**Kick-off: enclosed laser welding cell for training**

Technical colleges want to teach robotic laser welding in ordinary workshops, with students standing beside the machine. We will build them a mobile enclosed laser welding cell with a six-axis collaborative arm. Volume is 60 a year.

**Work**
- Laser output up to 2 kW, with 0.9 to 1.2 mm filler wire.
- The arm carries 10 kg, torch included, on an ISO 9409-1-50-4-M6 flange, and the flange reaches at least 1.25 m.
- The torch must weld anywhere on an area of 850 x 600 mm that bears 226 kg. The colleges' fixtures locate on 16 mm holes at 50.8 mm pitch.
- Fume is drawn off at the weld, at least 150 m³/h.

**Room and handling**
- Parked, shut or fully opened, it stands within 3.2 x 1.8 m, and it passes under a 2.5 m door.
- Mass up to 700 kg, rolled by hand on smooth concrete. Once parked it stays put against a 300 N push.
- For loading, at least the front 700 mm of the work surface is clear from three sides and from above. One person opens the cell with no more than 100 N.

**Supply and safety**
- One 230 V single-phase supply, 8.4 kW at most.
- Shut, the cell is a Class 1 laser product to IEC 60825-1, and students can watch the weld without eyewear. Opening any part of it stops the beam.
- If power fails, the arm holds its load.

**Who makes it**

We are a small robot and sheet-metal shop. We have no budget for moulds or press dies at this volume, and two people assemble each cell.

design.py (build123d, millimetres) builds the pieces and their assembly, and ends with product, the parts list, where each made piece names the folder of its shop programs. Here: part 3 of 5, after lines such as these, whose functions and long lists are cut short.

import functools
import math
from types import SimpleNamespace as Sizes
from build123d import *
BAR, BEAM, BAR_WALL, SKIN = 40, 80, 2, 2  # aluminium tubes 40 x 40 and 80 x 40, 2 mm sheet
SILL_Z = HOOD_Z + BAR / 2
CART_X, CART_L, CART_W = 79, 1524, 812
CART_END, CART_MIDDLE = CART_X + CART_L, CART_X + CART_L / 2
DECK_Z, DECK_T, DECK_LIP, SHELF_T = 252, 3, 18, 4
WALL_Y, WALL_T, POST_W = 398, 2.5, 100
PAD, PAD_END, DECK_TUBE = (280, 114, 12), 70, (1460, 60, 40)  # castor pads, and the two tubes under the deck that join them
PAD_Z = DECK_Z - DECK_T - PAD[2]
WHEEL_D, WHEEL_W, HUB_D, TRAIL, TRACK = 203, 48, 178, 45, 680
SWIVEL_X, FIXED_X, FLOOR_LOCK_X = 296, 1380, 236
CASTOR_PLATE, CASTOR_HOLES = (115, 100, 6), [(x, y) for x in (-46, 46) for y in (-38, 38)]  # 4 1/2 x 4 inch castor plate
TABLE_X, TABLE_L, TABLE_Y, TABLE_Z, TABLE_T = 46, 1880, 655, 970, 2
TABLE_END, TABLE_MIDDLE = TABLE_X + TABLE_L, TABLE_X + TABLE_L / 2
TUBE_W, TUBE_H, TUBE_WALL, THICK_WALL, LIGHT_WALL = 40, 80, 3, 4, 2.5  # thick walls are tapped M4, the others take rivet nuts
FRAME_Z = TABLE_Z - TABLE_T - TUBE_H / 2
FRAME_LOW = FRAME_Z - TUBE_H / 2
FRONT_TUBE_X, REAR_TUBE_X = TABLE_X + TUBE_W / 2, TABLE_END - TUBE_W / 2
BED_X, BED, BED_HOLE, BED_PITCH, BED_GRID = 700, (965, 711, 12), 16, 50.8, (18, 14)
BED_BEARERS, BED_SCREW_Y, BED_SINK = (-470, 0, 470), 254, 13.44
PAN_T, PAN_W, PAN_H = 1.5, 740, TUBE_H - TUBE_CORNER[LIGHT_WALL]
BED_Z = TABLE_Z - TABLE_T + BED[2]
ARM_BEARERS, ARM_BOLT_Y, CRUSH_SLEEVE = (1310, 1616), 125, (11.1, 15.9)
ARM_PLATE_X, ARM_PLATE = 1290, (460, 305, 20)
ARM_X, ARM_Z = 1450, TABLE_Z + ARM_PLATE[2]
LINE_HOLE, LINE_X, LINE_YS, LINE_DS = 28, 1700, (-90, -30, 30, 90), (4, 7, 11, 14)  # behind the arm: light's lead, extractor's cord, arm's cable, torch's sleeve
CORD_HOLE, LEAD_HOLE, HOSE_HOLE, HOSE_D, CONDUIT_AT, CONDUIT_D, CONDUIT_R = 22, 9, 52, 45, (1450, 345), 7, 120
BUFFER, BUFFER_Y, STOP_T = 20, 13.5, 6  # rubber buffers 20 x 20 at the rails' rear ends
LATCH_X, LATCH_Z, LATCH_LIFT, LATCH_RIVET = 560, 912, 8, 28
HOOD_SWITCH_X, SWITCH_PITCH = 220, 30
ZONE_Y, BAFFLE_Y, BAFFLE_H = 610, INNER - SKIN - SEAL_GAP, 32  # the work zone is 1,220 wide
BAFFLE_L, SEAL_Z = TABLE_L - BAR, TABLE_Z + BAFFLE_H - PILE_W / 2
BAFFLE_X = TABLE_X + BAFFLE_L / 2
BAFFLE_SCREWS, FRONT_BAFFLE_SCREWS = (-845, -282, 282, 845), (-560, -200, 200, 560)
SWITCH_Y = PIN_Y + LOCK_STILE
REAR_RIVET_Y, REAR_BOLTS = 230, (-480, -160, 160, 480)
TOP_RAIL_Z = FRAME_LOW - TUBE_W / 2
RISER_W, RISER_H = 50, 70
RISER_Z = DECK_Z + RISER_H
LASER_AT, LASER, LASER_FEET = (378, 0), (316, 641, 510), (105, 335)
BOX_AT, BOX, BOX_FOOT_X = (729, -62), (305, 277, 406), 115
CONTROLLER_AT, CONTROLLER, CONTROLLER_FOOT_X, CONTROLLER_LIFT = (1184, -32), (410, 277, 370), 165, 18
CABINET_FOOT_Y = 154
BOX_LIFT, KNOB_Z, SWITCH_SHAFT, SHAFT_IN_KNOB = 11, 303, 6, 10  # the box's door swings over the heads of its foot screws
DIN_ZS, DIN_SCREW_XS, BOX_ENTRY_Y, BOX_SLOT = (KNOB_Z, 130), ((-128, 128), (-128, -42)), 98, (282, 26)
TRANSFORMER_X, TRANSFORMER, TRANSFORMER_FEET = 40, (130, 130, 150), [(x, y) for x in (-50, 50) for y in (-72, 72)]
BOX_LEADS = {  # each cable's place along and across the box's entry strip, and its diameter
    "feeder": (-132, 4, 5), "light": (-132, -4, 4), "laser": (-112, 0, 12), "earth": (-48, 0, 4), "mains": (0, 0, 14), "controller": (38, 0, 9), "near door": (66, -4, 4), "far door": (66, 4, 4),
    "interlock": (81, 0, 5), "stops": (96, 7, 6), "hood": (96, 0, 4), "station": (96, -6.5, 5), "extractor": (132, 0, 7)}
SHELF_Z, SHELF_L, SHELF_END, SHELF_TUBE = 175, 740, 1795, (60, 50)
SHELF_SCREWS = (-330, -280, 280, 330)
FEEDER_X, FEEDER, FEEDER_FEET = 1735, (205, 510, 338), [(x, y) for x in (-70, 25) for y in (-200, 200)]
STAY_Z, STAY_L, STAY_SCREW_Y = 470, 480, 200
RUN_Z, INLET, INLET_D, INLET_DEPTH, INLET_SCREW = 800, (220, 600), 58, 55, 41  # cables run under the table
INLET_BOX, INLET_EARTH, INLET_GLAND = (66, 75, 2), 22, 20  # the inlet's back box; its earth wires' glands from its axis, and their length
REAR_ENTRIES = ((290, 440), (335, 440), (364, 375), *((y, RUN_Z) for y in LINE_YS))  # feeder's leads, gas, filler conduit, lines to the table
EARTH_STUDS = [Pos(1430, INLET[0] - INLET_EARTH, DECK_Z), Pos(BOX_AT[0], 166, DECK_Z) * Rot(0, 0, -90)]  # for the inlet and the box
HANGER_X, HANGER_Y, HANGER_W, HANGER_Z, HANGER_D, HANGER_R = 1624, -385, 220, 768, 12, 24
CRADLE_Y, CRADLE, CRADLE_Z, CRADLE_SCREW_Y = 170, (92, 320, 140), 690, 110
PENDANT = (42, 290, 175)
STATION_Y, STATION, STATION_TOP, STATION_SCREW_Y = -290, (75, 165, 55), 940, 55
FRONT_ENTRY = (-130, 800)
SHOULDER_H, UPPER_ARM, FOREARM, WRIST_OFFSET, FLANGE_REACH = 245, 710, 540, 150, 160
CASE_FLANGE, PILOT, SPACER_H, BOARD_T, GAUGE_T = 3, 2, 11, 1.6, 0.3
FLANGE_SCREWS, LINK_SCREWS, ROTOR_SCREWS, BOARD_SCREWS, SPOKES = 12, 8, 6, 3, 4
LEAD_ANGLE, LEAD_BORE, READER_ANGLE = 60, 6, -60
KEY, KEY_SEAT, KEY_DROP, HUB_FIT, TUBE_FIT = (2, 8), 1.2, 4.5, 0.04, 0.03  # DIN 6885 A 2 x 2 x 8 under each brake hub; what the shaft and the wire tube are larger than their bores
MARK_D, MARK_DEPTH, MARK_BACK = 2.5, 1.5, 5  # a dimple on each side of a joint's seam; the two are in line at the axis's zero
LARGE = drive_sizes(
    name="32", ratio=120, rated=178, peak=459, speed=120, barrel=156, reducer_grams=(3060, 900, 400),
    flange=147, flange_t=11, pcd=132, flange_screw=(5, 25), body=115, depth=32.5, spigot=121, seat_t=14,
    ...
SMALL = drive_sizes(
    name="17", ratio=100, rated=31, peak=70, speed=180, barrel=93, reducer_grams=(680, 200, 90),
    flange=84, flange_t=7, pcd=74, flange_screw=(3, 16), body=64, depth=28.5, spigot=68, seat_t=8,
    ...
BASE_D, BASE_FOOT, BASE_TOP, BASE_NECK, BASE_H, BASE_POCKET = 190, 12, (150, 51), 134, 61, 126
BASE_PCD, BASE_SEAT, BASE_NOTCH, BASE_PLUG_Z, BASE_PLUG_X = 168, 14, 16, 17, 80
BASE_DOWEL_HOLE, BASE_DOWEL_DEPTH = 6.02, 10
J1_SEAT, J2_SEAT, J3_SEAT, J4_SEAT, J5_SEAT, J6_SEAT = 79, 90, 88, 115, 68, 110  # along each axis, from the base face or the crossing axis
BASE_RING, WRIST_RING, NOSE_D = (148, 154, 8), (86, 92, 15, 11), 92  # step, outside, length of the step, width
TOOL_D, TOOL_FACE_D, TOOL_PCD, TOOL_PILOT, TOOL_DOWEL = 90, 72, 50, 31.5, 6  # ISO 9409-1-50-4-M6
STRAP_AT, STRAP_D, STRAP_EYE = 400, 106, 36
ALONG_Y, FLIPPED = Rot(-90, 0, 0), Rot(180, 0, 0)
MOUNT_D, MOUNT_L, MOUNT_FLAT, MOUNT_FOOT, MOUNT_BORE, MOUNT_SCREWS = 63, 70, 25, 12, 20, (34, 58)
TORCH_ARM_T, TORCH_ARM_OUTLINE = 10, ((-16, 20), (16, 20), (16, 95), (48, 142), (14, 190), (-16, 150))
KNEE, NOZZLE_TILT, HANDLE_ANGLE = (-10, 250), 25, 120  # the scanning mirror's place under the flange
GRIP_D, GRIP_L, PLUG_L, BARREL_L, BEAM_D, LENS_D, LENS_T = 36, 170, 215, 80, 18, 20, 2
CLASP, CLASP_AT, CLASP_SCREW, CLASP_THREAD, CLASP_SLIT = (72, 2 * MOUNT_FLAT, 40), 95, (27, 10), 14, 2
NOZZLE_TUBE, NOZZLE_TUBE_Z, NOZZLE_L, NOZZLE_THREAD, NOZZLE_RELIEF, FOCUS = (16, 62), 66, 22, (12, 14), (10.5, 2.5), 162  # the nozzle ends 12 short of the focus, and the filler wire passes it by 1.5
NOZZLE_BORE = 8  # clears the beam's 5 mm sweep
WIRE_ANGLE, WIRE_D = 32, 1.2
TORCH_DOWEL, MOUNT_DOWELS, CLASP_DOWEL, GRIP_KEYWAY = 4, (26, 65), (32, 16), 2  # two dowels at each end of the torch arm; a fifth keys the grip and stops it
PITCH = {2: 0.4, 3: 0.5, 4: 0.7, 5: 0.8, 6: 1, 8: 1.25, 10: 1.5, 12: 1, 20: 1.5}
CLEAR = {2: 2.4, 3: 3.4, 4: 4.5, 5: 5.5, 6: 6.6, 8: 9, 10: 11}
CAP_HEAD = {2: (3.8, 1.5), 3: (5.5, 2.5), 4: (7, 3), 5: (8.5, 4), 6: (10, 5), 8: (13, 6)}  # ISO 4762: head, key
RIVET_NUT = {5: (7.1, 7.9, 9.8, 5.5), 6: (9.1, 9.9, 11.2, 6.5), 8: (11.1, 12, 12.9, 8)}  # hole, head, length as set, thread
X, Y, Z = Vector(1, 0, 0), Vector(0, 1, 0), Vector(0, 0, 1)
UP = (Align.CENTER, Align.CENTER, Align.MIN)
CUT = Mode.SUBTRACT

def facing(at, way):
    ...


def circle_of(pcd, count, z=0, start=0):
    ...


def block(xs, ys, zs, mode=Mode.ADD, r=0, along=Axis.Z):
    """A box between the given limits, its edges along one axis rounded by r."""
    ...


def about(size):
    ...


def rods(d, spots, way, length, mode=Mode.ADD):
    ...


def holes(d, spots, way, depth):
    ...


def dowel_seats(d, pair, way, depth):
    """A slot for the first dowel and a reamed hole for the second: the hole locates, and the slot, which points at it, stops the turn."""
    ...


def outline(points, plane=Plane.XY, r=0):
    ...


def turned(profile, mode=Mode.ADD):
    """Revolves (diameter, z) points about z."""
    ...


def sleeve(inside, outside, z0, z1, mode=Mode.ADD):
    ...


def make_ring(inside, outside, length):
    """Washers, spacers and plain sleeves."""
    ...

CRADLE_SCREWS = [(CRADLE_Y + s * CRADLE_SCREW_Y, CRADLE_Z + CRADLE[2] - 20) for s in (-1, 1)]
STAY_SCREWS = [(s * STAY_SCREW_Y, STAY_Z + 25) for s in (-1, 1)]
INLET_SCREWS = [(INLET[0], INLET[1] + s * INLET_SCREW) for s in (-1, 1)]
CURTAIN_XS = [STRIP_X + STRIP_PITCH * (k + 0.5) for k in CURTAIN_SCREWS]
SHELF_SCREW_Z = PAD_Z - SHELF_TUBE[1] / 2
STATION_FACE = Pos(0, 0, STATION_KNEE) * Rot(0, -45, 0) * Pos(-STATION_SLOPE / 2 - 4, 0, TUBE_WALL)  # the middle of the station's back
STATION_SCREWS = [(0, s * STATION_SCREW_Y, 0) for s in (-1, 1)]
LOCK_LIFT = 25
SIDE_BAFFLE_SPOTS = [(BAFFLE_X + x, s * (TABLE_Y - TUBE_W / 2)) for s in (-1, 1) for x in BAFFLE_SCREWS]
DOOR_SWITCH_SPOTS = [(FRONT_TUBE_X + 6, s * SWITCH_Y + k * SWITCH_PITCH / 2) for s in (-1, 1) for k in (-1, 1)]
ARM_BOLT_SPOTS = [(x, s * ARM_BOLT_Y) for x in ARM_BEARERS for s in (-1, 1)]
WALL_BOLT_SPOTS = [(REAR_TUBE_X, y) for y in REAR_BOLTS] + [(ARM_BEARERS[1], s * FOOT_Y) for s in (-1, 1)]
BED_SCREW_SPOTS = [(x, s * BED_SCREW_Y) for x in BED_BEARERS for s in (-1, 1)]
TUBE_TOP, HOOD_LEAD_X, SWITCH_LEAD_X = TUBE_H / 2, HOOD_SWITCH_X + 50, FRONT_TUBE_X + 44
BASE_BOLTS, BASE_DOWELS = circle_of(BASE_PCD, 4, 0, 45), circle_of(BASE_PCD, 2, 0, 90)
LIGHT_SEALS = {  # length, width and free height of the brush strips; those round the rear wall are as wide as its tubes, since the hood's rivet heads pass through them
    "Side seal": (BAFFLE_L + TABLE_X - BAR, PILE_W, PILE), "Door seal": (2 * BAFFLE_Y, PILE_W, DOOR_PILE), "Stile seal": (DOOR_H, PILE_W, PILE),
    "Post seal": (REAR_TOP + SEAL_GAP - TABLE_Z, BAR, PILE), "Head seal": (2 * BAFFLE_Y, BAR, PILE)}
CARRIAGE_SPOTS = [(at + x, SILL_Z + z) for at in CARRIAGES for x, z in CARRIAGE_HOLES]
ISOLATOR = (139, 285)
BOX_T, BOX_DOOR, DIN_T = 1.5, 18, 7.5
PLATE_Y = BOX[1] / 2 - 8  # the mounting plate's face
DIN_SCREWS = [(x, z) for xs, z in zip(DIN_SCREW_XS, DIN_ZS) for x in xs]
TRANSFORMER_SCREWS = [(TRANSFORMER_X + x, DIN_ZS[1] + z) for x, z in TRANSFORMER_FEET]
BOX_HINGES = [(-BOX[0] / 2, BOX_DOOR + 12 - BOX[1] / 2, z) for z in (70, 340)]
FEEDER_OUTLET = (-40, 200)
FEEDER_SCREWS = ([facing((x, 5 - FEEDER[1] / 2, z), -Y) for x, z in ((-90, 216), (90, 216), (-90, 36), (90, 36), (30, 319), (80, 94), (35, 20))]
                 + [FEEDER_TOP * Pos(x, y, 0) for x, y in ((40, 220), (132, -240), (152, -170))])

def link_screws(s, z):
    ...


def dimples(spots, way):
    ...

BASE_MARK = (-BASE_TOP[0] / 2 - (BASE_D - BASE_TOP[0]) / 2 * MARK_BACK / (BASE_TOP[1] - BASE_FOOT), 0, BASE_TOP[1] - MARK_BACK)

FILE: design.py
def make_base():
    s, disc = LARGE, J1_SEAT - LARGE.disc_z
    with BuildPart() as base:
        turned([(BASE_POCKET + 1, 0), (BASE_D - 1, 0), (BASE_D, 0.5), (BASE_D, BASE_FOOT), BASE_TOP, (BASE_NECK, BASE_TOP[1]), (BASE_NECK, BASE_H - 1.5), (BASE_NECK - 1.5, BASE_H),
                (s.disc + 3, BASE_H), (s.disc + 2, BASE_H - 0.5), (s.disc + 2, disc + PILOT + 1), (s.disc + 0.06, disc + PILOT), (s.disc + 0.06, disc), (s.web_bore, disc),
                (s.web_bore, disc - s.web), (BASE_POCKET, disc - s.web), (BASE_POCKET, 0.5)])
        holes(CLEAR[s.link_screw[0]], link_screws(s, disc), -Z, s.web)
        holes(s.dowel + 0.02, [(s.link_pcd / 2, 0, disc)], -Z, s.web)
        holes(CLEAR[8], BASE_BOLTS, Z, BASE_SEAT)
        with BuildSketch(Plane.XY.offset(BASE_SEAT)), PolarLocations(BASE_PCD / 2 + 10, len(BASE_BOLTS), 45):
            SlotCenterToCenter(20, BASE_NOTCH)
        extrude(amount=BASE_H, mode=CUT)
        dowel_seats(BASE_DOWEL_HOLE, BASE_DOWELS, Z, BASE_DOWEL_DEPTH)
        holes(25, [(BASE_PLUG_X, 0, BASE_PLUG_Z)], X, 20)
        holes(20, [(BASE_PLUG_X, 0, BASE_PLUG_Z)], -X, 20)
        dimples([BASE_MARK], X)
    return base.part


def make_base_gland():
    with BuildPart() as gland:
        turned([(12.5, -9), (20, -9), (20, 0), (24, 0), (24, 30), (18, 38), (12.5, 38)])
    return gland.part


BASE_RING_Z = BASE_TOP[1] + 1
BASE_RING_H = J1_SEAT + CASE_FLANGE + BASE_RING[2] - BASE_RING_Z


def make_collar(inside, outside, length):
    """The green rings: each slips over a step of its link."""
    with BuildPart() as collar:
        bore = inside + 0.08
        turned([(bore + 0.8, 0), (outside - 0.8, 0), (outside, 0.4), (outside, length - 0.4), (outside - 0.8, length), (bore + 0.8, length), (bore, length - 0.4), (bore, 0.4)])
    return collar.part


BASE_RING_MARK = (-BASE_RING[1] / 2, 0, MARK_BACK)


def make_base_ring():
    with BuildPart() as ring:
        add(make_collar(*BASE_RING[:2], BASE_RING_H))
        dimples([BASE_RING_MARK], X)
    return ring.part


STEP_Z = J6_SEAT - CASE_FLANGE - WRIST_RING[2]
NOSE_L = J6_SEAT + SMALL.rim - STEP_Z - WRIST_RING[3]
NOSE_MARK = (-NOSE_D / 2, 0, NOSE_L - MARK_BACK)


def make_wrist_nose():
    """Slips over the wrist's step; the land between its two bores stops it there, and sets the seal's depth."""
    bore, land, low, high = WRIST_RING[0] + 0.08, SMALL.flange + 0.6, WRIST_RING[2] - WRIST_RING[3], NOSE_L - SMALL.seal[1]
    with BuildPart() as nose:
        turned([(bore + 0.8, 0), (NOSE_D - 0.8, 0), (NOSE_D, 0.4), (NOSE_D, NOSE_L - 0.4), (NOSE_D - 0.8, NOSE_L), (bore + 0.8, NOSE_L), (bore, NOSE_L - 0.4),
                (bore, high), (land, high), (land, low), (bore, low), (bore, 0.4)])
        dimples([NOSE_MARK], X)
    return nose.part


LIP = (2.8, 3.8)  # from the seal's open side: all of it lies on the sensor disc's rim, which begins at 1.3


def make_lip_seal(inside, outside, wide):
    with BuildPart() as seal:
        turned([(inside, LIP[0]), (inside + 2, LIP[0] - 1), (inside + 4.4, LIP[0] - 1), (inside + 5, wide - 1.5), (outside - 3, wide - 1.5), (outside - 3, 0), (outside + 0.04, 0), (outside + 0.04, wide),
                (inside + 2, wide), (inside, LIP[1])])
    return seal.part


TOOL_H = FLANGE_REACH - J6_SEAT - SMALL.face
TOOL_SCREWS, TOOL_PIN, TOOL_MARK = circle_of(TOOL_PCD, 4, 0, 45), (TOOL_PCD / 2, 0, 0), (-TOOL_D / 2, 0, MARK_BACK - TOOL_H)


def make_tool_flange():
    s, disc = SMALL, PILOT - TOOL_H  # z = 0 is the flange's face
    with BuildPart() as flange:
        turned([(0, -7), (TOOL_PILOT, -7), (TOOL_PILOT, -0.5), (TOOL_PILOT + 1, 0), (TOOL_FACE_D - 1, 0), (TOOL_FACE_D, -0.5), (TOOL_FACE_D, -6), (TOOL_D - 4, -6), (TOOL_D, -8),
                (TOOL_D, 0.5 - TOOL_H), (TOOL_D - 1, -TOOL_H), (s.disc + 0.86, -TOOL_H), (s.disc + 0.06, 0.4 - TOOL_H), (s.disc + 0.06, disc), (s.web_bore, disc), (s.web_bore, disc + 7), (0, disc + 7)])
        holes(CLEAR[s.link_screw[0]], link_screws(s, disc), Z, s.web)
        holes(7.5, link_screws(s, disc + s.web), Z, TOOL_H)
        holes(s.dowel + 0.02, [(-s.link_pcd / 2, 0, disc)], Z, 8)
        holes(6, TOOL_SCREWS, -Z, TOOL_H)
        holes(TOOL_DOWEL + 0.02, [TOOL_PIN], -Z, 8)
        dimples([TOOL_MARK], X)
    return flange.part


def make_hose_strap():
    with BuildPart() as strap:
        sleeve(STRAP_D, STRAP_D + 5, *about(24))
        eye = (STRAP_D / 2 + STRAP_EYE / 2 + 8, 0, -12)
        block((STRAP_D / 2 + 1, eye[0]), about(24), about(24))
        rods(STRAP_EYE + 10, [eye], Z, 24)
        holes(STRAP_EYE, [eye], Z, 24)
    return strap.part


# ================================================================ joint drives
def make_reducer(s):
    with BuildPart() as case:
        turned([(s.shaft + 0.6, -s.depth), (s.body - 1.66, -s.depth), (s.body - 0.06, 0.8 - s.depth), (s.body - 0.06, 0), (s.flange, 0), (s.flange, s.flange_t), (s.body, s.flange_t),
                (s.body, s.out_z - 1), (s.out_d + 0.2, s.out_z - 1), (s.out_d + 0.2, 2), (s.shaft + 0.6, 2)])
        holes(s.flange_screw[0] + 0.5, circle_of(s.pcd, FLANGE_SCREWS), Z, s.flange_t)
    return case.part


def out_depth(s):
    return s.out_screw[1] - s.disc_t + 1.5


def make_reducer_output(s):
    with BuildPart() as output:  # the inner ring of its crossed roller bearing
        turned([(s.shaft + 0.6, 2.1), (s.out_d, 2.1), (s.out_d, s.out_z), (s.shaft + 5, s.out_z), (s.shaft + 5, s.out_z - 2), (s.shaft + 0.6, s.out_z - 2)])
        holes(s.out_screw[0], circle_of(s.out_pcd, s.out_n, s.out_z), -Z, out_depth(s))
    return output.part


def make_wave_generator(s):
    with BuildPart() as shaft:
        turned([(s.bore, s.input_z), (s.input_d, s.input_z), (s.input_d, -s.depth - 0.2), (s.shaft, -s.depth - 0.2), (s.shaft, s.out_z - 0.5), (s.bore, s.out_z - 0.5)])
        holes(s.input_screw[0], circle_of(s.input_pcd, ROTOR_SCREWS, s.input_z), Z, 5.6)
    return shaft.part


def lead_spot(s, z):
    return circle_of(2 * s.lead_r, 1, z, LEAD_ANGLE)[0]


def make_motor_case(s):
    step, cavity, seat = -s.depth - 1, s.motor - 4, s.bearing[1] - 0.01
    with BuildPart() as case:
        turned([(s.body + 1, 0), (s.flange, 0), (s.flange, -CASE_FLANGE), (s.spigot, -CASE_FLANGE), (s.spigot, step - 2), (s.spigot - 2, step - 3), (s.tail, step - 3), (s.tail, s.back_z + 0.5),
                (s.tail - 1, s.back_z), (seat - 3, s.back_z), (seat - 3, s.back_z + 1), (seat, s.back_z + 1), (seat, s.wall_z - 0.4), (seat + 0.8, s.wall_z), (cavity, s.wall_z), (cavity, s.stack_z),
                (s.motor + 0.06, s.stack_z), (s.motor + 0.06, step - 0.5), (s.motor + 1.06, step), (s.body, step), (s.body, -0.5)])
        holes(CLEAR[s.flange_screw[0]], circle_of(s.pcd, FLANGE_SCREWS), -Z, CASE_FLANGE)
        holes(3, circle_of(s.board_pcd, BOARD_SCREWS, s.back_z), Z, s.wall_z - s.back_z)
        holes(LEAD_BORE, [lead_spot(s, s.back_z)], Z, s.wall_z - s.back_z + 3)
    return case.part


def make_stator(s):
    top = s.stack_z + s.stack
    with BuildPart() as stator:
        sleeve(s.gap_d, s.motor, s.stack_z, top)
        sleeve(s.gap_d + 2.6, s.motor - 6, s.stack_z - s.winding, top + s.winding)  # end windings
        with Locations((0, 0, top - s.stack / 2)), PolarLocations(s.gap_d / 2, 18):
            Box(2, 1.2, s.stack, mode=CUT)
    return stator.part


def make_rotor(s):
    with BuildPart() as rotor:
        sleeve(s.rotor_bore, s.gap_d - 1.2, s.stack_z, s.stack_z + s.stack)
    return rotor.part


def key_place(s):
    """The middle of the keyseat's floor; x runs along the shaft."""
    return Plane(((s.hub_bore + HUB_FIT) / 2 - KEY_SEAT, 0, s.back_z - KEY_DROP), Z, X)


def key_outline(plane):
    with BuildSketch(plane, mode=Mode.PRIVATE) as slot:
        SlotOverall(KEY[1], KEY[0])
    return slot.sketch


def make_hub_key():
    with BuildPart() as key:
        extrude(key_outline(Plane.XY), amount=KEY[0])
    return key.part


def make_rotor_shaft(s):
    d, end, seat, hub, nest = s.bearing[0], s.shaft_end, s.rotor_bore - 0.04, s.hub_bore + HUB_FIT, s.tube_bearing[1] - 0.01
    with BuildPart() as shaft:  # from the gear: pilot, magnet ring, bearing, brake hub, encoder ring; its end holds the wire tube's bearing
        turned([(s.shaft_bore, s.input_z + 2), (s.bore - 0.83, s.input_z + 2), (s.bore - 0.03, s.input_z + 1.6), (s.bore - 0.03, s.input_z), (seat - 0.6, s.input_z), (seat, s.input_z - 0.3),
                (seat, s.stack_z), (seat + 3, s.stack_z), (seat + 3, s.hub_z), (d + 2.4, s.hub_z), (d + 2.4, s.wall_z), (d + 0.01, s.wall_z), (d + 0.01, s.back_z + 1.7), (hub, s.back_z + 1.2),
                (hub, s.back_z - 9), (hub - 0.1, s.back_z - 10), (hub - 0.1, s.brake_z - 1), (d - 1, s.brake_z - 1), (d - 1, end + 0.3), (d - 1.4, end),
                (nest + 0.4, end), (nest, end + 0.3), (nest, end + s.tube_bearing[2]), (s.shaft_bore, end + s.tube_bearing[2])])
        holes(CLEAR[s.input_screw[0]], circle_of(s.input_pcd, ROTOR_SCREWS, s.hub_z), Z, s.stack + 2)
        extrude(key_outline(key_place(s)), amount=KEY[0], mode=CUT)
    return shaft.part


def make_bearing_ring(size, outer):
    bore, outside, wide = size
    race = bore + 0.32 * (outside - bore)
    return make_ring(race + 0.1, outside, wide) if outer else make_ring(bore, race, wide)


def reader_screws(s, z):
    return [tuple(Vector(s.reader_r + 3, y, z).rotate(Axis.Z, READER_ANGLE)) for y in (-5, 5)]


def make_brake(s):
    d = s.bearing[0]
    with BuildPart() as brake:  # magnet body, springs and pressure plate
        sleeve(d + 5, s.board, s.brake_z, s.back_z)
        sleeve(d + 3, s.bearing[1] - 3.04, s.back_z - 0.8, s.back_z + 0.7)  # its pilot in the motor case
        sleeve(d, s.board_pcd - 12, s.back_z - 4.6, s.back_z - 2.4, CUT)
        holes(CLEAR[3], circle_of(s.board_pcd, BOARD_SCREWS, s.brake_z), Z, s.brake_h)
        holes(LEAD_BORE, [lead_spot(s, s.brake_z)], Z, s.brake_h)
        holes(2, reader_screws(s, s.brake_z), Z, 5)
    return brake.part


def make_brake_disc(s):
    d, low, top = s.bearing[0], s.back_z - 9, s.back_z + 1
    with BuildPart() as disc:  # friction disc on its splined hub, whose nose stops on the bearing's inner ring
        turned([(s.hub_bore, low), (d + 4, low), (d + 4, top - 2), (d + 2.4, top - 2), (d + 2.4, top), (s.hub_bore + 0.6, top), (s.hub_bore, top - 0.3)])
        sleeve(d + 1, s.board_pcd - 13, s.back_z - 4.5, s.back_z - 2.5)
        block((0, s.hub_bore / 2 + 1), about(KEY[0] + 0.02), (low, top), CUT)  # DIN 6885 keyway
    return disc.part


def make_encoder_ring(s, bore):
    return make_ring(bore + 0.04, s.ring_d, 3)


def make_encoder_reader(s):
    x = s.reader_r
    with BuildPart() as reader:  # one head for each ring; from the brake's back
        with Locations(Rot(0, 0, READER_ANGLE)):
            block((x - 4, x + 0.8), about(16), (-9, 0))
            block((x, x + 5.4), about(16), (-2, 0))
        holes(CLEAR[2], reader_screws(s, 0), -Z, 2)
    return reader.part


def tube_end(s):
    return s.brake_z - 9


def ring_seat(s):
    return s.tube_bearing[0] - 0.6


def journal_end(s):
    return s.shaft_end + s.tube_bearing[2] + 0.5


def make_wire_tube(s):
    """Pressed into the sensor disc up to its shoulder; its other end runs in a bearing, and carries the output's encoder ring against a step."""
    (body, bore), journal, seat, low = s.tube, s.tube_bearing[0] + 0.01, ring_seat(s), tube_end(s)
    spigot = body - 1 + TUBE_FIT
    with BuildPart() as tube_:
        turned([(bore, low), (seat - 0.4, low), (seat, low + 0.3), (seat, low + 3.5), (journal - 0.1, low + 3.5), (journal, low + 3.8), (journal, journal_end(s)), (body, journal_end(s)),
                (body, s.out_z), (spigot, s.out_z), (spigot, s.disc_z - 1), (spigot - 0.4, s.disc_z), (bore, s.disc_z)])
    return tube_.part


SPOKE_ANGLE = 14


def make_sensor_disc(s):
    low, top, bore = s.out_z, s.disc_z, s.tube[0] - 1
    with BuildPart() as disc:
        turned([(bore, low + 0.3), (bore + 0.3, low), (s.shaft + 1.2, low), (s.shaft + 1.2, low - 1.6), (s.shaft + 4.37, low - 1.6), (s.shaft + 4.97, low - 1.3), (s.shaft + 4.97, low), (s.slot[0] - 1, low), (s.slot[0] - 1, low + 1),
                (s.disc - 0.6, low + 1), (s.disc, low + 1.3), (s.disc, top - 0.5), (s.disc - 1, top), (bore + 1, top), (bore, top - 0.5)])
        with BuildSketch(Plane.XY.offset(low)):  # four slots leave the four gauged spokes
            for k in range(SPOKES):
                arc = Edge.make_circle(sum(s.slot) / 4, start_angle=SPOKE_ANGLE - 45, end_angle=45 - SPOKE_ANGLE).rotate(Axis.Z, 360 * k / SPOKES)
                SlotArc(arc, (s.slot[1] - s.slot[0]) / 2)
        extrude(amount=s.disc_t, mode=CUT)
        holes(CLEAR[s.out_screw[0]], circle_of(s.out_pcd, s.out_n, low), Z, s.disc_t)
        holes(s.link_screw[0], link_screws(s, low), Z, s.disc_t)
        holes(s.dowel - 0.02, [(s.link_pcd / 2, 0, low)], Z, s.disc_t)
    return disc.part


def make_gauge_foil(s):
    return make_ring(s.out_pcd + CAP_HEAD[s.out_screw[0]][0] + 0.4, s.web_bore - 1, GAUGE_T)


def make_driver_board(s):
    with BuildPart() as board:  # its parts look away from the brake
        Cylinder(s.board / 2, BOARD_T, align=UP)
        Hole(s.board_hole / 2)
        holes(3.2, circle_of(s.board_pcd, BOARD_SCREWS), Z, BOARD_T)
        holes(LEAD_BORE, circle_of(2 * s.lead_r, 1, 0, -LEAD_ANGLE), Z, BOARD_T)
    return board.part


# ================================================================ torch
TORCH = Pos(KNEE[0], 0, KNEE[1]) * Rot(0, NOZZLE_TILT, 0)  # from the tool flange; z runs down the beam
GRIP = Rot(0, HANDLE_ANGLE, 0)  # from the torch; z runs up the fibre
CLASP_SPOTS = [(CLASP_SCREW[0], MOUNT_FLAT, s * CLASP_SCREW[1]) for s in (-1, 1)]
PINCH_SPOTS = [(-CLASP_SCREW[0], -MOUNT_FLAT, s * CLASP_SCREW[1]) for s in (-1, 1)]
CLASP_PINS = [(CLASP_DOWEL[0], MOUNT_FLAT, s * CLASP_DOWEL[1]) for s in (-1, 1)]
MOUNT_PINS, GRIP_PIN = [(0, MOUNT_FLAT, z) for z in MOUNT_DOWELS], (CLASP[0] / 2, 0, 0)


def on_torch_arm(mount_zs, clasp_spots):
    return [(0, z, 0) for z in mount_zs] + [(p.X, p.Z, 0) for p in ((TORCH * GRIP * Pos(0, 0, CLASP_AT) * Pos(spot)).position for spot in clasp_spots)]


TORCH_ARM_DOWELS = on_torch_arm(MOUNT_DOWELS, []), on_torch_arm([], CLASP_PINS)


def make_torch_mount():
    with BuildPart() as mount:
        pilot = TOOL_PILOT - 0.03
        turned([(0, -5), (pilot - 1, -5), (pilot, -4.5), (pilot, 0), (MOUNT_D - 1, 0), (MOUNT_D, 0.5), (MOUNT_D, MOUNT_L - 1), (MOUNT_D - 2, MOUNT_L), (MOUNT_BORE, MOUNT_L), (MOUNT_BORE, MOUNT_FOOT), (0, MOUNT_FOOT)])
        block(about(MOUNT_D), (MOUNT_FLAT, MOUNT_D), (MOUNT_FOOT + 4, MOUNT_L), CUT)
        holes(CLEAR[6], TOOL_SCREWS, Z, MOUNT_FOOT)
        holes(11, [(x, y, MOUNT_FOOT) for x, y, z in TOOL_SCREWS], Z, MOUNT_L)
        holes(TOOL_DOWEL - 0.02, [TOOL_PIN], Z, 10)
        holes(6, [(0, MOUNT_FLAT, z) for z in MOUNT_SCREWS], -Y, MOUNT_FLAT)
        holes(TORCH_DOWEL - 0.02, MOUNT_PINS, -Y, 9)
    return mount.part


def make_torch_arm():
    with BuildPart() as arm:
        extrude(outline(TORCH_ARM_OUTLINE, r=8), amount=TORCH_ARM_T)
        holes(CLEAR[6], on_torch_arm(MOUNT_SCREWS, CLASP_SPOTS), Z, TORCH_ARM_T)
        for pair in TORCH_ARM_DOWELS:
            dowel_seats(TORCH_DOWEL + 0.02, pair, Z, TORCH_ARM_T)
    return arm.part


def make_torch_clasp():
    with BuildPart() as clasp:
        Box(*CLASP)
        Hole(GRIP_D / 2 + 0.02)
        block((-CLASP[0] / 2, 0), about(CLASP_SLIT), about(CLASP[2]), CUT)
        holes(6, CLASP_SPOTS, -Y, CLASP_THREAD)
        holes(5, CLASP_SPOTS, -Y, CLASP_THREAD + 3.2)
        holes(CLEAR[5], PINCH_SPOTS, Y, MOUNT_FLAT)
        holes(5, [(x, 0, z) for x, y, z in PINCH_SPOTS], Y, MOUNT_FLAT)
        holes(TORCH_DOWEL - 0.02, CLASP_PINS, -Y, 9)
        holes(TORCH_DOWEL - 0.02, [GRIP_PIN], -X, CLASP[0] / 2)
    return clasp.part


LENS_SEATS = [GRIP * Pos(0, 0, 80), Pos(0, 0, 34), Pos(0, 0, 52)]  # collimator, focus lens, cover glass


def make_weld_head():
    with BuildPart(mode=Mode.PRIVATE) as grip:
        turned([(0, 0), (GRIP_D, 0), (GRIP_D, GRIP_L), (22, GRIP_L + 8), (22, PLUG_L - 10), (14, PLUG_L), (0, PLUG_L)])
        block((GRIP_D / 2 - GRIP_KEYWAY - 0.2, GRIP_D), about(TORCH_DOWEL + 0.02), (CLASP_AT - TORCH_DOWEL / 2, PLUG_L), CUT)  # its keyway
    with BuildPart() as head:
        block(about(46), about(44), (-26, 26), r=12, along=Axis.Y)
        add(GRIP * grip.part)
        turned([(0, 0), (30, 0), (30, BARREL_L - 22), (33, BARREL_L - 22), (33, BARREL_L - 6), (24, BARREL_L), (0, BARREL_L)])  # with the collet nut
        holes(1.6, circle_of(33.6, 24, BARREL_L - 20), Z, 16)  # the nut's ribs
        block((-16, -13), about(20), (46, 57), r=2, along=Axis.X)  # the cover glass's drawer
        holes(BEAM_D, [(0, 0, 0)], Z, NOZZLE_TUBE_Z - 2)
        holes(NOZZLE_TUBE[0] - 4, [(0, 0, 0)], Z, BARREL_L)
        holes(NOZZLE_TUBE[0], [(0, 0, NOZZLE_TUBE_Z)], Z, BARREL_L)
        with Locations(GRIP):
            holes(BEAM_D, [(0, 0, 0)], Z, GRIP_L - 10)
        holes(24, [(0, -12, 0)], Y, 32)
        for seat in LENS_SEATS:
            with Locations(seat):
                holes(LENS_D, [(0, 0, 0)], Z, LENS_T)
    return head.part


def make_scanner():
    with BuildPart() as scanner:  # galvanometer and mirror; the mirror halves the angle between fibre and nozzle
        rods(20, [(0, 10, 0)], Y, 10)
        with Locations(Rot(0, HANDLE_ANGLE / 2, 0)):
            Box(16, 21, 1.5, align=(Align.CENTER, Align.CENTER, Align.MAX))
    return scanner.part


def make_lens(crown):
    with BuildPart() as lens:
        rods(LENS_D, [(0, 0, 0)], Z, LENS_T)
        if crown:
            with BuildSketch(Plane.XZ):
                with BuildLine():
                    Polyline((BEAM_D / 2, LENS_T), (0, LENS_T), (0, LENS_T + crown))
                    TangentArc((0, LENS_T + crown), (BEAM_D / 2, LENS_T), tangent=(1, 0))
                make_face()
            revolve(axis=Axis.Z)
    return lens.part


def make_nozzle_tube():
    (d, length), (thread, deep) = NOZZLE_TUBE, NOZZLE_THREAD
    bore = thread - PITCH[thread]
    with BuildPart() as barrel:
        turned([(bore, 0), (d - 1, 0), (d, 0.5), (d, length - 0.5), (d - 1, length), (thread, length), (thread, length - deep - 4), (bore, length - deep - 4)])
    return barrel.part


def make_nozzle():
    d, length = NOZZLE_THREAD
    with BuildPart() as nozzle:
        turned([(NOZZLE_BORE, -length), (d - 1.6, -length), (d, 0.8 - length), (d, 0), (NOZZLE_TUBE[0], 0), (NOZZLE_TUBE[0], 12), (NOZZLE_BORE + 2, NOZZLE_L), (NOZZLE_BORE, NOZZLE_L)])
        sleeve(NOZZLE_RELIEF[0], d + 1, -NOZZLE_RELIEF[1], 0, CUT)
    return nozzle.part


WIRE = Pos(0, 0, FOCUS) * Rot(0, 180 - WIRE_ANGLE, 0)  # z runs back up the filler wire from the focus


def make_wire_guide():
    with BuildPart(mode=Mode.PRIVATE) as holder:
        turned([(0, 42), (12, 42), (12, 72), (0, 72)])
    with BuildPart() as guide:
        sleeve(NOZZLE_TUBE[0], 24, FOCUS - 54, FOCUS - 40)
        block((10, 28), about(8), (FOCUS - 53, FOCUS - 41))
        rods(7, [(17, -4, FOCUS - 47)], -Y, 4)  # the pinch screw's head
        holes(3, [(17, -8, FOCUS - 47)], Y, 2)
        add(WIRE * holder.part)
        with Locations(WIRE):
            holes(6, [(0, 0, 42)], Z, 30)
    return guide.part


def make_wire_tip():
    with BuildPart() as tip:
        turned([(1.4, 19), (4, 19), (7, 28), (7, 42), (6, 42), (6, 49), (1.4, 49)])
    return tip.part


# ================================================================ where every copy stands, what it moves with, and when it goes in
PIECES, PLACES, BODIES, JOINS = {}, {}, {"cart": []}, []
STEEL, ALLOY, HARD_ALLOY, SHEET_ALLOY, CAST = "mild steel S235", "aluminium 6061-T6", "aluminium 7075-T6", "aluminium 5052-H32", "aluminium A356"
BLACK, WHITE, GREEN = "#2b2b2c paint", "#f2f2f0 paint", "#3fa535 paint"


def at(name, body, places):
    """Books copies of a piece and gives their names."""
    places = [places] if isinstance(places, Location) else places
    names = [f"{name}-{len(PLACES.setdefault(name, [])) + k}" for k in range(1, len(places) + 1)]
    PLACES[name] += places
    BODIES.setdefault(body, []).extend(names)
    return names


def made(name, material, finish, body, places, **more):
    PIECES[name] = {"folder": name.lower().replace(" ", "_"), "material": material, "finish": finish, **more}
    return at(name, body, places)


def unit(name, what, material, finish, grams, body, places, **more):
    PIECES[name] = {"bought": what, "material": material, "finish": finish, "grams": grams, **more}
    return at(name, body, places)


def standard(name, what, body, spots, way, frame=Location(), **more):
    PIECES[name] = {"bought": what, **more}
    return at(name, body, [frame * facing(spot, way) for spot in spots])


def threads(d, spots, way, depth, male=False):
    return [{"male": male, "d": d, "pitch": PITCH[d], "from": list(p), "to": list(Vector(p) + way * depth)} for p in spots]


def join(how, firsts, seconds):
    JOINS.extend([a, b, how] for a in firsts for b in seconds)


def join_each(how, firsts, seconds):
    JOINS.extend([a, b, how] for a, b in zip(firsts, seconds))


def place_of(copy):
    name, _, number = copy.rpartition("-")
    return PLACES[name][int(number) - 1]


def turned_by(frame, way):
    return [round(v, 6) for v in (frame * Pos(way)).position - frame.position]


def point(frame, spot=(0, 0, 0)):
    return [round(v, 3) for v in (frame * Pos(spot)).position]


class Bench(list):
    """Steps of assembly, in order."""

    def put(self, copies, way=Z, travel=100, frame=Location(), **more):
        self.append({"put": copies, "from": turned_by(frame, way), "travel": travel, **more})
        return copies

    def each(self, copies, way=Z, travel=100, frame=Location()):
        for copy in copies:
            self.put([copy], way, travel, frame)
        return copies

    def group(self, name, bench, way=Z, travel=100, frame=Location()):
        self.append({"group": name, "steps": bench})
        self.put(["@" + name], way, travel, frame)

    def fasten(self, copies, travel, then=None):
        """Along each copy's own z; then: the move that takes it on out of a tight place."""
        if then is None:
            return self.put(copies, Z, travel, place_of(copies[0]))
        self.append({"put": copies, "path": [turned_by(place_of(copies[0]), Z * travel), list(then)]})
        return copies

    def screws(self, d, length, body, spots, way, frame=Location(), travel=0, then=None):
        """Every screw and bolt without a lock nut goes in with medium thread locker."""
        return self.fasten(standard(f"Cap screw M{d}x{length}", f"ISO4762 M{d}x{length}", body, spots, way, frame), travel or length + 2, then)

    def buttons(self, d, length, body, spots, way, frame=Location()):
        return self.fasten(standard(f"Button screw M{d}x{length}", f"ISO7380 M{d}x{length}", body, spots, way, frame, finish="blackened steel"), length + 2)

    def bolts(self, d, length, body, spots, way, travel=0, then=None):
        return self.fasten(standard(f"Bolt M{d}x{length}", f"ISO4017 M{d}x{length}", body, spots, way), travel or length + 2, then)

    def nuts(self, d, body, spots, way, travel=0, then=None):
        return self.fasten(standard(f"Nut M{d}", f"ISO7040 M{d}", body, spots, way), travel or 2.5 * d, then)

    def rivet_nuts(self, d, wall, spots, way, tubes, body="cart", frame=Location()):
        """tubes: the copy that each one is set in."""
        length, thread = RIVET_NUT[d][2:]
        nuts = standard(f"Rivet nut M{d}x{wall}", f"blind rivet nut M{d}, reduced head, sheet 0.5-3, steel", body, spots, way, frame, material="zinc steel", finish="zinc steel",
                        grams=round(d ** 3 / 80, 1), set=True, threads=threads(d, [(0, 0, thread - length)], -Z, thread))
        join_each("stake", self.fasten(nuts, length + 3), tubes)

    def dowels(self, d, length, body, spots, way, frame=Location()):
        return self.fasten(standard(f"Dowel {d}x{length}", f"ISO2338 {d}x{length}", body, spots, way, frame), length + 2)

    def rivets(self, body, spots, way, frame=Location(), grip=4):
        name, what = {4: ("Rivet", "blind rivet 4 x 8, dome, aluminium, grip 3 to 5"), 6: ("Long rivet", "blind rivet 4 x 10, dome, aluminium, grip 5 to 6.5")}[grip]
        return self.fasten(standard(name, what, body, spots, way, frame, material="aluminium AlMg3.5", finish=BLACK, grams=0.7, set=True), 12)

    def plugs(self, body, spots, way, tubes, frame=Location()):
        join_each("press", self.fasten(standard("Tube plug", "ribbed plug for tube 40 x 40 x 1-2.5", body, spots, way, frame, material="LDPE", finish="black plastic", grams=8), 20), tubes)

    def grommets(self, wall, spots, way, hole=LINE_HOLE, bore=LINE_HOLE - 6):
        """Those in the table and the rear wall are split, and close on their cable: they hold it, and keep the light in."""
        return self.fasten(standard(f"Grommet {hole}x{bore}x{wall}", f"rubber grommet {hole} x {bore} for a {wall} mm wall", "cart", spots, way, material="rubber EPDM", finish="black rubber", grams=round(hole * (wall + 8) / 90)), wall + 6)


cell = Bench()

# ---------------------------------------------------------------- the welded cart (MIG)
deck = cell.put(made("Deck", STEEL, BLACK, "cart", Pos(CART_MIDDLE, 0, DECK_Z)))
pads = cell.put(made("Castor pad", STEEL, BLACK, "cart", [Pos(x, y, PAD_Z) * Rot(0, 0, turn) for x, turn in ((SWIVEL_X, 180), (FIXED_X, 0)) for y in about(TRACK)]), -Z)
lock_pad = cell.put(made("Lock pad", STEEL, BLACK, "cart", Pos(FLOOR_LOCK_X, 0, PAD_Z)), -Z)
shelf_tube = cell.put(made("Shelf tube", STEEL, BLACK, "cart", Pos(CART_END - SHELF_TUBE[0] / 2, 0, SHELF_SCREW_Z)), -Z)
deck_tubes = cell.put(made("Deck tube", STEEL, BLACK, "cart", [Pos(CART_END - SHELF_TUBE[0] - DECK_TUBE[0] / 2, y, DECK_Z - DECK_T - DECK_TUBE[2] / 2)
                                                               for y in about(TRACK - PAD[1] - DECK_TUBE[1])]), -Z)
join_each("weld", pads, deck_tubes * 2)
join("weld", pads[2:] + deck_tubes, shelf_tube)
walls = cell.put(made("Front wall", STEEL, BLACK, "cart", Pos(CART_X, 0, DECK_Z)) + made("Back wall", STEEL, BLACK, "cart", Pos(CART_END, 0, DECK_Z)))
UNIT_FEET = {"Laser": (LASER_AT, *LASER_FEET), "Box": (BOX_AT, BOX_FOOT_X, CABINET_FOOT_Y), "Controller": (CONTROLLER_AT, CONTROLLER_FOOT_X, CABINET_FOOT_Y)}
risers = [copy for key, ((x, y), dx, dy) in UNIT_FEET.items()
          for copy in made("Long riser" if key == "Laser" else "Short riser", STEEL, BLACK, "cart", [Pos(x + s * dx, y, RISER_Z - RISER_H / 2) for s in (-1, 1)])]
join("weld", deck, pads + deck_tubes + lock_pad + walls + cell.put(risers, Z, 700))
top_rails = cell.put(made("Top rail", STEEL, BLACK, "cart", [Pos(CART_MIDDLE, s * (WALL_Y - TUBE_W / 2), TOP_RAIL_Z) * Rot(0, 0, 90 + 90 * s) for s in (-1, 1)]))
join("weld", walls, top_rails)

table = Bench()
side_tubes = made("Near side tube", STEEL, BLACK, "cart", Pos(TABLE_MIDDLE, TUBE_W / 2 - TABLE_Y, FRAME_Z)) + made("Far side tube", STEEL, BLACK, "cart", Pos(TABLE_MIDDLE, TABLE_Y - TUBE_W / 2, FRAME_Z))
front_tube = made("Front tube", STEEL, BLACK, "cart", Pos(FRONT_TUBE_X, 0, FRAME_Z))
bed_bearers = made("Bed bearer", STEEL, BLACK, "cart", [Pos(BED_X + x, 0, FRAME_Z) for x in BED_BEARERS])
arm_bearers = made("Arm bearer", STEEL, BLACK, "cart", [Pos(x, 0, FRAME_Z) for x in ARM_BEARERS])
cross_tubes = front_tube + bed_bearers + arm_bearers + made("Rear tube", STEEL, BLACK, "cart", Pos(REAR_TUBE_X, 0, FRAME_Z))
table.put(side_tubes[:1])
table.put(cross_tubes)
join_each("weld", table.put(made("Crush sleeve", STEEL, BLACK, "cart", [Pos(x, y, FRAME_LOW) for x, y in ARM_BOLT_SPOTS])), [bar for bar in arm_bearers for side in (-1, 1)])
table.rivet_nuts(8, TUBE_WALL, [(x, y, FRAME_LOW + TUBE_H) for x, y in WALL_BOLT_SPOTS], Z, cross_tubes[-1:] * len(REAR_BOLTS) + arm_bearers[1:] * 2)
table.put(side_tubes[1:], Y)
join("weld", side_tubes, cross_tubes)
stops = made("Hood stop", STEEL, BLACK, "cart", [Plane((x + STOP_T * (s < 0), s * TABLE_Y, FRAME_Z), (0, s, 0), (s, 0, 0)).location for x in (TABLE_X - STOP_T, TABLE_END) for s in (-1, 1)])
table.put(stops[:2], -X)
table.put(stops[2:], X)
join_each("weld", stops, side_tubes * 2)
pans = table.put(made("Spatter pan", STEEL, BLACK, "cart", [Pos(BED_X + x / 2, 0, FRAME_LOW + TUBE_H - PAN_H) for x in BED_BEARERS[::2]]))
join_each("weld", pans * 2, bed_bearers[:2] + bed_bearers[1:])
join("weld", table.put(made("Table sheet", STEEL, BLACK, "cart", Pos(TABLE_MIDDLE, 0, TABLE_Z - TABLE_T))), side_tubes + cross_tubes[:1] + cross_tubes[-1:] + pans)
cell.group("table", table)
join_each("weld", walls, front_tube + arm_bearers[1:])
join("weld", top_rails, bed_bearers + arm_bearers[:1])
join("weld", cell.put(made("Cable hanger", STEEL, BLACK, "cart", Pos(HANGER_X, HANGER_Y, FRAME_LOW)), -Z), arm_bearers[1:])
UNIT_SCREWS = [(x + s * dx, y + k * dy) for (x, y), dx, dy in UNIT_FEET.values() for s in (-1, 1) for k in (-1, 1)]
cell.rivet_nuts(6, LIGHT_WALL, [(x, y, RISER_Z) for x, y in UNIT_SCREWS], Z, [bar for bar in risers for end in (-1, 1)])
cell.rivet_nuts(6, LIGHT_WALL, [(BED_X + x, y, FRAME_LOW + TUBE_H) for x, y in BED_SCREW_SPOTS], Z, [bar for bar in bed_bearers for side in (-1, 1)])
cell.rivet_nuts(6, LIGHT_WALL, [(CART_END, y, SHELF_SCREW_Z) for y in SHELF_SCREWS], X, shelf_tube * len(SHELF_SCREWS))

cell.rivet_nuts(5, LIGHT_WALL, [(x, -WALL_Y, TOP_RAIL_Z) for x in CURTAIN_XS], -Y, top_rails[:1] * len(CURTAIN_XS))

# ---------------------------------------------------------------- castors and floor lock
JOINTS, WHEELS = [], []


def hinge(name, on, moves, frame, limits=None, way=Z, **more):
    JOINTS.append({"name": name, "type": "hinge", "on": on, "moves": moves, "at": point(frame), "axis": turned_by(frame, way), **({"range": limits} if limits else {}), **more})


def wheel(what, kind, name, on, x, y):
    axle = Pos(x, y, WHEEL_D / 2) * ALONG_Y
    tyre = unit(f"{kind} tyre", what, "rubber PU", "black rubber", 450, name, axle)
    hinge(name, on, name, axle)
    WHEELS.append([name, tyre[0]])
    return tyre + unit(f"{kind} hub", what, "steel", "#e8e8e8 paint", 3500, name, axle)


def plate_bolts(x, y):
    for s in (-1, 1):
        cell.bolts(10, 16, "cart", [(x + dx, y + dy, PAD_Z - CASTOR_PLATE[2]) for dx, dy in CASTOR_HOLES if s * dy > 0], -Z, 42, s * 60 * Y)


for side, y in zip(("near", "far"), about(TRACK)):
    what, axis, fork = "swivel castor 203 x 48 with polyurethane tyre and tread brake, 550 kg", Pos(SWIVEL_X, y, 0), f"{side} swivel"
    hinge(fork, "cart", fork, axis)
    cell.put(unit("Swivel plate", what, "steel", "#e8e8e8 paint", 900, "cart", axis) + unit("Swivel fork", what, "steel", "#e8e8e8 paint", 1500, fork, axis)
             + unit("Brake pedal", what, "PA6-GF30", "black plastic", 150, fork, axis) + wheel(what, "Swivel", f"{side} front wheel", fork, SWIVEL_X - TRAIL, y), -Z, 60)
    plate_bolts(SWIVEL_X, y)
    what = "fixed castor 203 x 48 with polyurethane tyre, 550 kg"
    cell.put(unit("Fixed castor", what, "steel", "#e8e8e8 paint", 1400, "cart", Pos(FIXED_X, y, 0)) + wheel(what, "Fixed", f"{side} rear wheel", "cart", FIXED_X, y), -Z, 60)
    plate_bolts(FIXED_X, y)
what = "pedal floor brake for 240 mm castors, with over-centre catch"
floor_lock = cell.put(unit("Floor lock", what, "steel", "zinc steel", 2200, "cart", Pos(FLOOR_LOCK_X, 0, 0)) + unit("Floor lock foot", what, "steel", "zinc steel", 1100, "lock foot", Pos(FLOOR_LOCK_X, 0, 0)), -Z, 60)
plate_bolts(FLOOR_LOCK_X, 0)
JOINTS.append({"name": "floor lock", "type": "slide", "on": "cart", "moves": "lock foot", "at": [FLOOR_LOCK_X, 0, 150], "axis": [0, 0, -1], "range": [0, LOCK_LIFT], "holds_by": floor_lock})

# ---------------------------------------------------------------- what stands in the cart
cell.grommets(WALL_T, [(CART_END, y, z) for y, z in REAR_ENTRIES], X)
cell.grommets(WALL_T, [(CART_X, *FRONT_ENTRY)], -X)
cell.buttons(6, 16, "cart", [point(stud, (0, 0, -DECK_T)) for stud in EARTH_STUDS], -Z)
cell.fasten(unit("Earth lug", "crimp ring terminal M6, 6 mm2", "copper", "tin", 2, "cart", EARTH_STUDS), 90, 600 * Y)
cell.nuts(6, "cart", [point(stud, (0, 0, 1)) for stud in EARTH_STUDS], Z, 90, 600 * Y)
INLET_PLACE = Plane((CART_END, *INLET), Z, X).location
cell.put(unit("Mains inlet", "flanged inlet 250 V 50 A, two poles and earth", "PA6", "black plastic", 200, "cart", INLET_PLACE), X, 80)
cell.buttons(6, 16, "cart", [(CART_END + TUBE_WALL, y, z) for y, z in INLET_SCREWS], X)
cell.fasten(unit("Inlet box", "insulating back box for a 50 A flanged inlet, with three strain relief glands", "PA6", "black plastic", 70, "cart", INLET_PLACE * Pos(0, 0, -WALL_T)), -POST_W - 15, 300 * Y)
cell.nuts(6, "cart", [(CART_END - WALL_T - INLET_BOX[2], y, z) for y, z in INLET_SCREWS], -X, POST_W + 15, 200 * Y)
LASER_PLACE, BOX_PLACE, CONTROLLER_PLACE = (Pos(*xy, RISER_Z) for xy in (LASER_AT, BOX_AT, CONTROLLER_AT))
cell.put(unit("Laser", "air-cooled fibre laser 200 to 2000 W, 1070 nm, 230 V 26 A, with two-channel interlock input, scanner driver and gas valve", "steel", "#3a3a3c paint", 53000, "cart", LASER_PLACE), -Y, 800)
what = "robot controller 230 V 2 kW, with 48 V 20 A bus, safety board with two-channel laser release by the torch's aim, I/O board, brake release key and isolator"
cell.put(unit("Controller", what, "steel", "#e4e4e2 paint", 19800, "cart", CONTROLLER_PLACE)
         + unit("Isolator", what, "PA6-GF30", "black plastic", 200, "cart", CONTROLLER_PLACE * facing((ISOLATOR[0], -CONTROLLER[1] / 2, ISOLATOR[1]), -Y)), -Y, 600)

box, what = Bench(), "control enclosure 305 x 406 x 277 with door and padlockable door-coupling knob for a 6 mm square shaft"
box.put(unit("Electrical box", what, "steel", "#e4e4e2 paint", 6500, "cart", BOX_PLACE, threads=threads(5, [(x, PLATE_Y, z) for x, z in DIN_SCREWS + TRANSFORMER_SCREWS], Y, 8)))
box.put(unit("Entry strip", f"rubber cable entry strip with strain relief, for {len(BOX_LEADS)} cables", "rubber EPDM", "black rubber", 90, "cart", BOX_PLACE * Pos(0, BOX_ENTRY_Y, BOX[2])), Z, 15)
DIN_RAILS = [BOX_PLACE * Pos(0, PLATE_Y, z) * Rot(90, 0, 0) for z in DIN_ZS]
din_rails = box.put([unit(name, f"top-hat rail 35 x 7.5 x {b - a + 24}", "steel", "zinc steel", (b - a + 24) // 3, "cart", place)[0]
                     for name, (a, b), place in zip(("Upper DIN rail", "Lower DIN rail"), DIN_SCREW_XS, DIN_RAILS)], -Y, 300)
box.buttons(5, 8, "cart", [(x, PLATE_Y - 1, z) for x, z in DIN_SCREWS], -Y, BOX_PLACE)
box.put(unit("Transformer", "autotransformer 230 V to 115 V 1200 VA with a 12 A output fuse", "laminated silicon steel", "grey steel", 7000, "cart", DIN_RAILS[1] * Pos(TRANSFORMER_X, 0, 0)), -Y, 300)
box.buttons(5, 10, "cart", [(x, PLATE_Y - 3, z) for x, z in TRANSFORMER_SCREWS], -Y, BOX_PLACE)
DIN_UNITS = {  # rail, place along it, width, height, depth, grams, what it is
    "Main breaker": (0, 0, 36, 86, 76, 250, "two-pole rotary disconnect breaker 240 V 50 A with a 6 mm square door shaft"),
    "Laser breaker": (0, -38, 36, 86, 76, 250, "two-pole breaker 240 V 32 A"),
    "Control breaker": (0, 38, 36, 86, 76, 250, "two-pole breaker 240 V 16 A"),
    "Safety contactor": (0, -80, 45, 86, 98, 450, "safety contactor 240 V 32 A with mirror contact, coil 24 V"),
    "Laser terminal": (0, -112, 16, 64, 60, 40, "two through terminals 6 mm2, 41 A"),
    "Safety relay": (0, 80, 45, 100, 114, 300, "safety relay 24 V with two two-channel outputs and a feedback input, performance level e"),
    "Power supply": (1, -85, 50, 124, 118, 700, "rail power supply 230 V to 24 V 10 A"),
    "Earth terminal": (1, -48, 20, 64, 60, 90, "earth terminal block, five ways, 10 mm2")}
for name, (row, x, wide, high, deep, grams, what_) in DIN_UNITS.items():
    copies = unit(name, what_, "PC V0", "#9a9da0 plastic", grams, "cart", DIN_RAILS[row] * Pos(x, 0, 0))
    if name == "Main breaker":
        copies += unit("Switch shaft", what_, "steel", "zinc steel", 80, "cart", DIN_RAILS[row] * Pos(x, 0, deep))
    join("snap", box.put(copies, -Y, 300)[:1], [din_rails[row]])
box.put(unit("Box door", what, "steel", "#e4e4e2 paint", 1700, "cart", BOX_PLACE, threads=threads(4, [Vector(p) + X * BOX_T for p in BOX_HINGES], X, 10))
        + unit("Box knob", what, "PA6-GF30", "black plastic", 30, "cart", BOX_PLACE * Plane((0, -BOX[1] / 2, KNOB_Z), X, -Y).location), -Y, 40)
box.screws(4, 10, "cart", BOX_HINGES, -X, BOX_PLACE)
cell.group("electrical box", box, -Y, 600)
for k, way in enumerate((-Y, Y)):
    cell.screws(6, 16, "cart", [(x, y, RISER_Z + 3) for x, y in UNIT_SCREWS[k::2]], Z, then=400 * way)

cell.put(made("Pendant cradle", STEEL, BLACK, "cart", Pos(CART_X, CRADLE_Y, CRADLE_Z)), -X)
cell.buttons(6, 16, "cart", [(CART_X - TUBE_WALL, y, z) for y, z in CRADLE_SCREWS], -X)
cell.nuts(6, "cart", [(CART_X + WALL_T, y, z) for y, z in CRADLE_SCREWS], X, POST_W + 15, 500 * Y)
PENDANT_PLACE, what = Pos(CART_X - 8 - PENDANT[0] / 2, CRADLE_Y, CRADLE_Z + TUBE_WALL), "tablet teach pendant 24 V with enabling switch and emergency stop"
join("rests", cell.put(unit("Pendant", what, "PC-ABS", "#303032 plastic", 1500, "cart", PENDANT_PLACE)
                       + unit("Pendant stop", what, "PC", "red plastic", 30, "cart", PENDANT_PLACE * facing((-PENDANT[0] / 2, 25 - PENDANT[1] / 2, 110), -X)), Y, 400)[:1], ["Pendant cradle-1"])
STATION_PLACE, what = Pos(TABLE_X, STATION_Y, STATION_TOP), "button station 24 V with start, reset and two-channel emergency stop"
cell.put(made("Station bracket", STEEL, BLACK, "cart", STATION_PLACE), -X)
cell.buttons(4, 8, "cart", [(TABLE_X - TUBE_WALL, STATION_Y + y, FRAME_Z) for x, y, z in STATION_SCREWS], -X)
STATION_BACK = STATION_PLACE * STATION_FACE
cell.put(unit("Station", what, "PC", "#ececec plastic", 420, "cart", STATION_BACK, threads=threads(5, STATION_SCREWS, Z, 12))
         + [unit(name, what, "PC", colour, 30, "cart", STATION_BACK * Pos(0, y, STATION[2]))[0]
            for name, colour, y in (("Start button", "green plastic", 52), ("Reset button", "blue plastic", 4), ("Stop button", "red plastic", -48))], Z, 80, STATION_BACK)
cell.buttons(5, 12, "cart", [(x, y, -TUBE_WALL) for x, y, z in STATION_SCREWS], -Z, STATION_BACK)

# ---------------------------------------------------------------- wire feeder
cell.put(made("Feeder shelf", STEEL, BLACK, "cart", Pos(CART_END, 0, SHELF_Z)), X)
cell.buttons(6, 16, "cart", [(CART_END + SHELF_T, y, SHELF_SCREW_Z) for y in SHELF_SCREWS], X)
cell.put(made("Feeder stay", STEEL, BLACK, "cart", Pos(CART_END, 0, STAY_Z)), X)
cell.buttons(6, 16, "cart", [(CART_END + TUBE_WALL, y, z) for y, z in STAY_SCREWS], X)
cell.nuts(6, "cart", [(CART_END - WALL_T, y, z) for y, z in STAY_SCREWS], -X, POST_W + 15, 700 * Y)
FEEDER_PLACE, what = Pos(FEEDER_X, 0, SHELF_Z), "four-roll filler feeder 24 V 80 W with gear motor, for 0.9 to 1.2 mm filler"
cell.put(unit("Feeder", what, "steel", "#1c1c1d paint", 9000, "cart", FEEDER_PLACE, threads=threads(6, [(x, y, 0) for x, y in FEEDER_FEET], Z, 13))
         + unit("Feeder fittings", what, "aluminium", "#ececec paint", 300, "cart", FEEDER_PLACE)
         + unit("Feeder switch", what, "PC", "#ececec plastic", 15, "cart", FEEDER_PLACE * Plane((-72, 5 - FEEDER[1] / 2, 98), X, -Y).location)
         + unit("Feeder fuse", what, "PC", "#ececec plastic", 10, "cart", FEEDER_PLACE * facing((-72, 5 - FEEDER[1] / 2, 53), -Y))
         + unit("Feeder screw", what, "steel", "zinc steel", 1, "cart", [FEEDER_PLACE * spot for spot in FEEDER_SCREWS])
         + unit("Wire spool", what, "steel", "copper", 5000, "cart", FEEDER_PLACE * facing((-80, -80, 170), X))
         + unit("Wire drive", what, "steel", "steel", 2000, "cart", FEEDER_PLACE * facing((2 - FEEDER[0] / 2, 165, FEEDER_OUTLET[1]), X)), X, 250)
cell.buttons(6, 16, "cart", [(FEEDER_X + x, y, SHELF_Z - SHELF_T) for x, y in FEEDER_FEET], -Z)

# ---------------------------------------------------------------- bed, arm plate, baffles and slides
join_each("rests", cell.put(made("Beam stop", SHEET_ALLOY, "aluminium", "cart", [place_of(pan) * Pos(0, 0, PAN_T) for pan in pans]), Z, 120), pans)
bed = cell.put(made("Bed", STEEL, "blackened steel", "cart", Pos(BED_X, 0, BED_Z)))
cell.fasten(standard("Bed screw", "ISO10642 M6x25", "cart", [(BED_X + x, y, BED_Z) for x, y in BED_SCREW_SPOTS], Z), 30)
ARM = Pos(ARM_X, 0, ARM_Z)
arm_plate = cell.put(made("Arm plate", ALLOY, "#a9cfae paint", "cart", ARM))
cell.fasten(standard("Washer", "ISO7089 M10", "cart", [(x, y, ARM_Z) for x, y in ARM_BOLT_SPOTS], Z), 20)
cell.bolts(10, 120, "cart", [(x, y, ARM_Z + 2) for x, y in ARM_BOLT_SPOTS], Z)
cell.nuts(10, "cart", [(x, y, FRAME_LOW) for x, y in ARM_BOLT_SPOTS], -Z, 80, 800 * Y)
for y, d in zip(LINE_YS, LINE_DS):
    cell.grommets(ARM_PLATE[2], [(LINE_X, y, ARM_Z)], Z, bore=d)
cell.grommets(TABLE_T, [(*CONDUIT_AT, TABLE_Z)], Z, CORD_HOLE, CONDUIT_D)
cell.grommets(TABLE_T, [(SWITCH_LEAD_X, s * SWITCH_Y, TABLE_Z) for s in (-1, 1)], Z, LEAD_HOLE, 4)
for y, way in ((TABLE_Y, Y), (TABLE_Y - TUBE_W, -Y)):
    cell.grommets(THICK_WALL, [(HOOD_LEAD_X, y, LATCH_Z)], way, LEAD_HOLE, 4)
join("press", cell.dowels(6, 16, "cart", [(x, y, -8) for x, y, z in BASE_DOWELS], Z, ARM), arm_plate)


def seal_strip(bench, name, frame, on, body="cart"):
    length, width, high = LIGHT_SEALS[name]
    copy = unit(name, f"self-adhesive brush seal, soft woven pile of black flame-retardant polyamide fibres 0.03, {width} x {high} x {length:g}", "fabric", "black fabric", round(length * width / 800), body, frame)
    join("glue", bench.fasten(copy, 10), on)


for s in (-1, 1):
    baffle = cell.put(made("Side baffle", SHEET_ALLOY, "#141414 paint", "cart", Pos(BAFFLE_X, s * BAFFLE_Y, TABLE_Z) * Rot(0, 0, 90 - 90 * s)))
    seal_strip(cell, "Side seal", Pos(BAR + LIGHT_SEALS["Side seal"][0] / 2, s * BAFFLE_Y, SEAL_Z) * Rot(-90 * s, 0, 0), baffle)
cell.buttons(4, 8, "cart", [(x, y, TABLE_Z + SKIN) for x, y in SIDE_BAFFLE_SPOTS], Z)
front_baffle = cell.put(made("Front baffle", SHEET_ALLOY, "#141414 paint", "cart", Pos(TABLE_X, 0, TABLE_Z)))
cell.buttons(4, 8, "cart", [(TABLE_X - SKIN, y, SILL_Z) for y in FRONT_BAFFLE_SCREWS], -X)
seal_strip(cell, "Door seal", Plane((TABLE_X - SKIN, 0, SEAL_Z), Y, -X).location, front_baffle)
what = "coded two-channel interlock switch 24 V with 50 N magnetic latching"
cell.put(unit("Door switch", what, "PBT-GF30", "#d8b400 plastic", 120, "cart", [Pos(FRONT_TUBE_X + 6, s * SWITCH_Y, TABLE_Z) for s in (-1, 1)]))
cell.screws(4, 12, "cart", [(x, y, TABLE_Z + 6) for x, y in DOOR_SWITCH_SPOTS], Z)
HOOD_SWITCH = Plane((HOOD_SWITCH_X, TABLE_Y, LATCH_Z), Z, Y).location
cell.fasten(unit("Hood switch", "coded two-channel interlock switch 24 V, flat", "PBT-GF30", "#d8b400 plastic", 80, "cart", HOOD_SWITCH), 50)
cell.screws(4, 10, "cart", [(0, y, 6) for y in about(SWITCH_PITCH)], Z, HOOD_SWITCH)
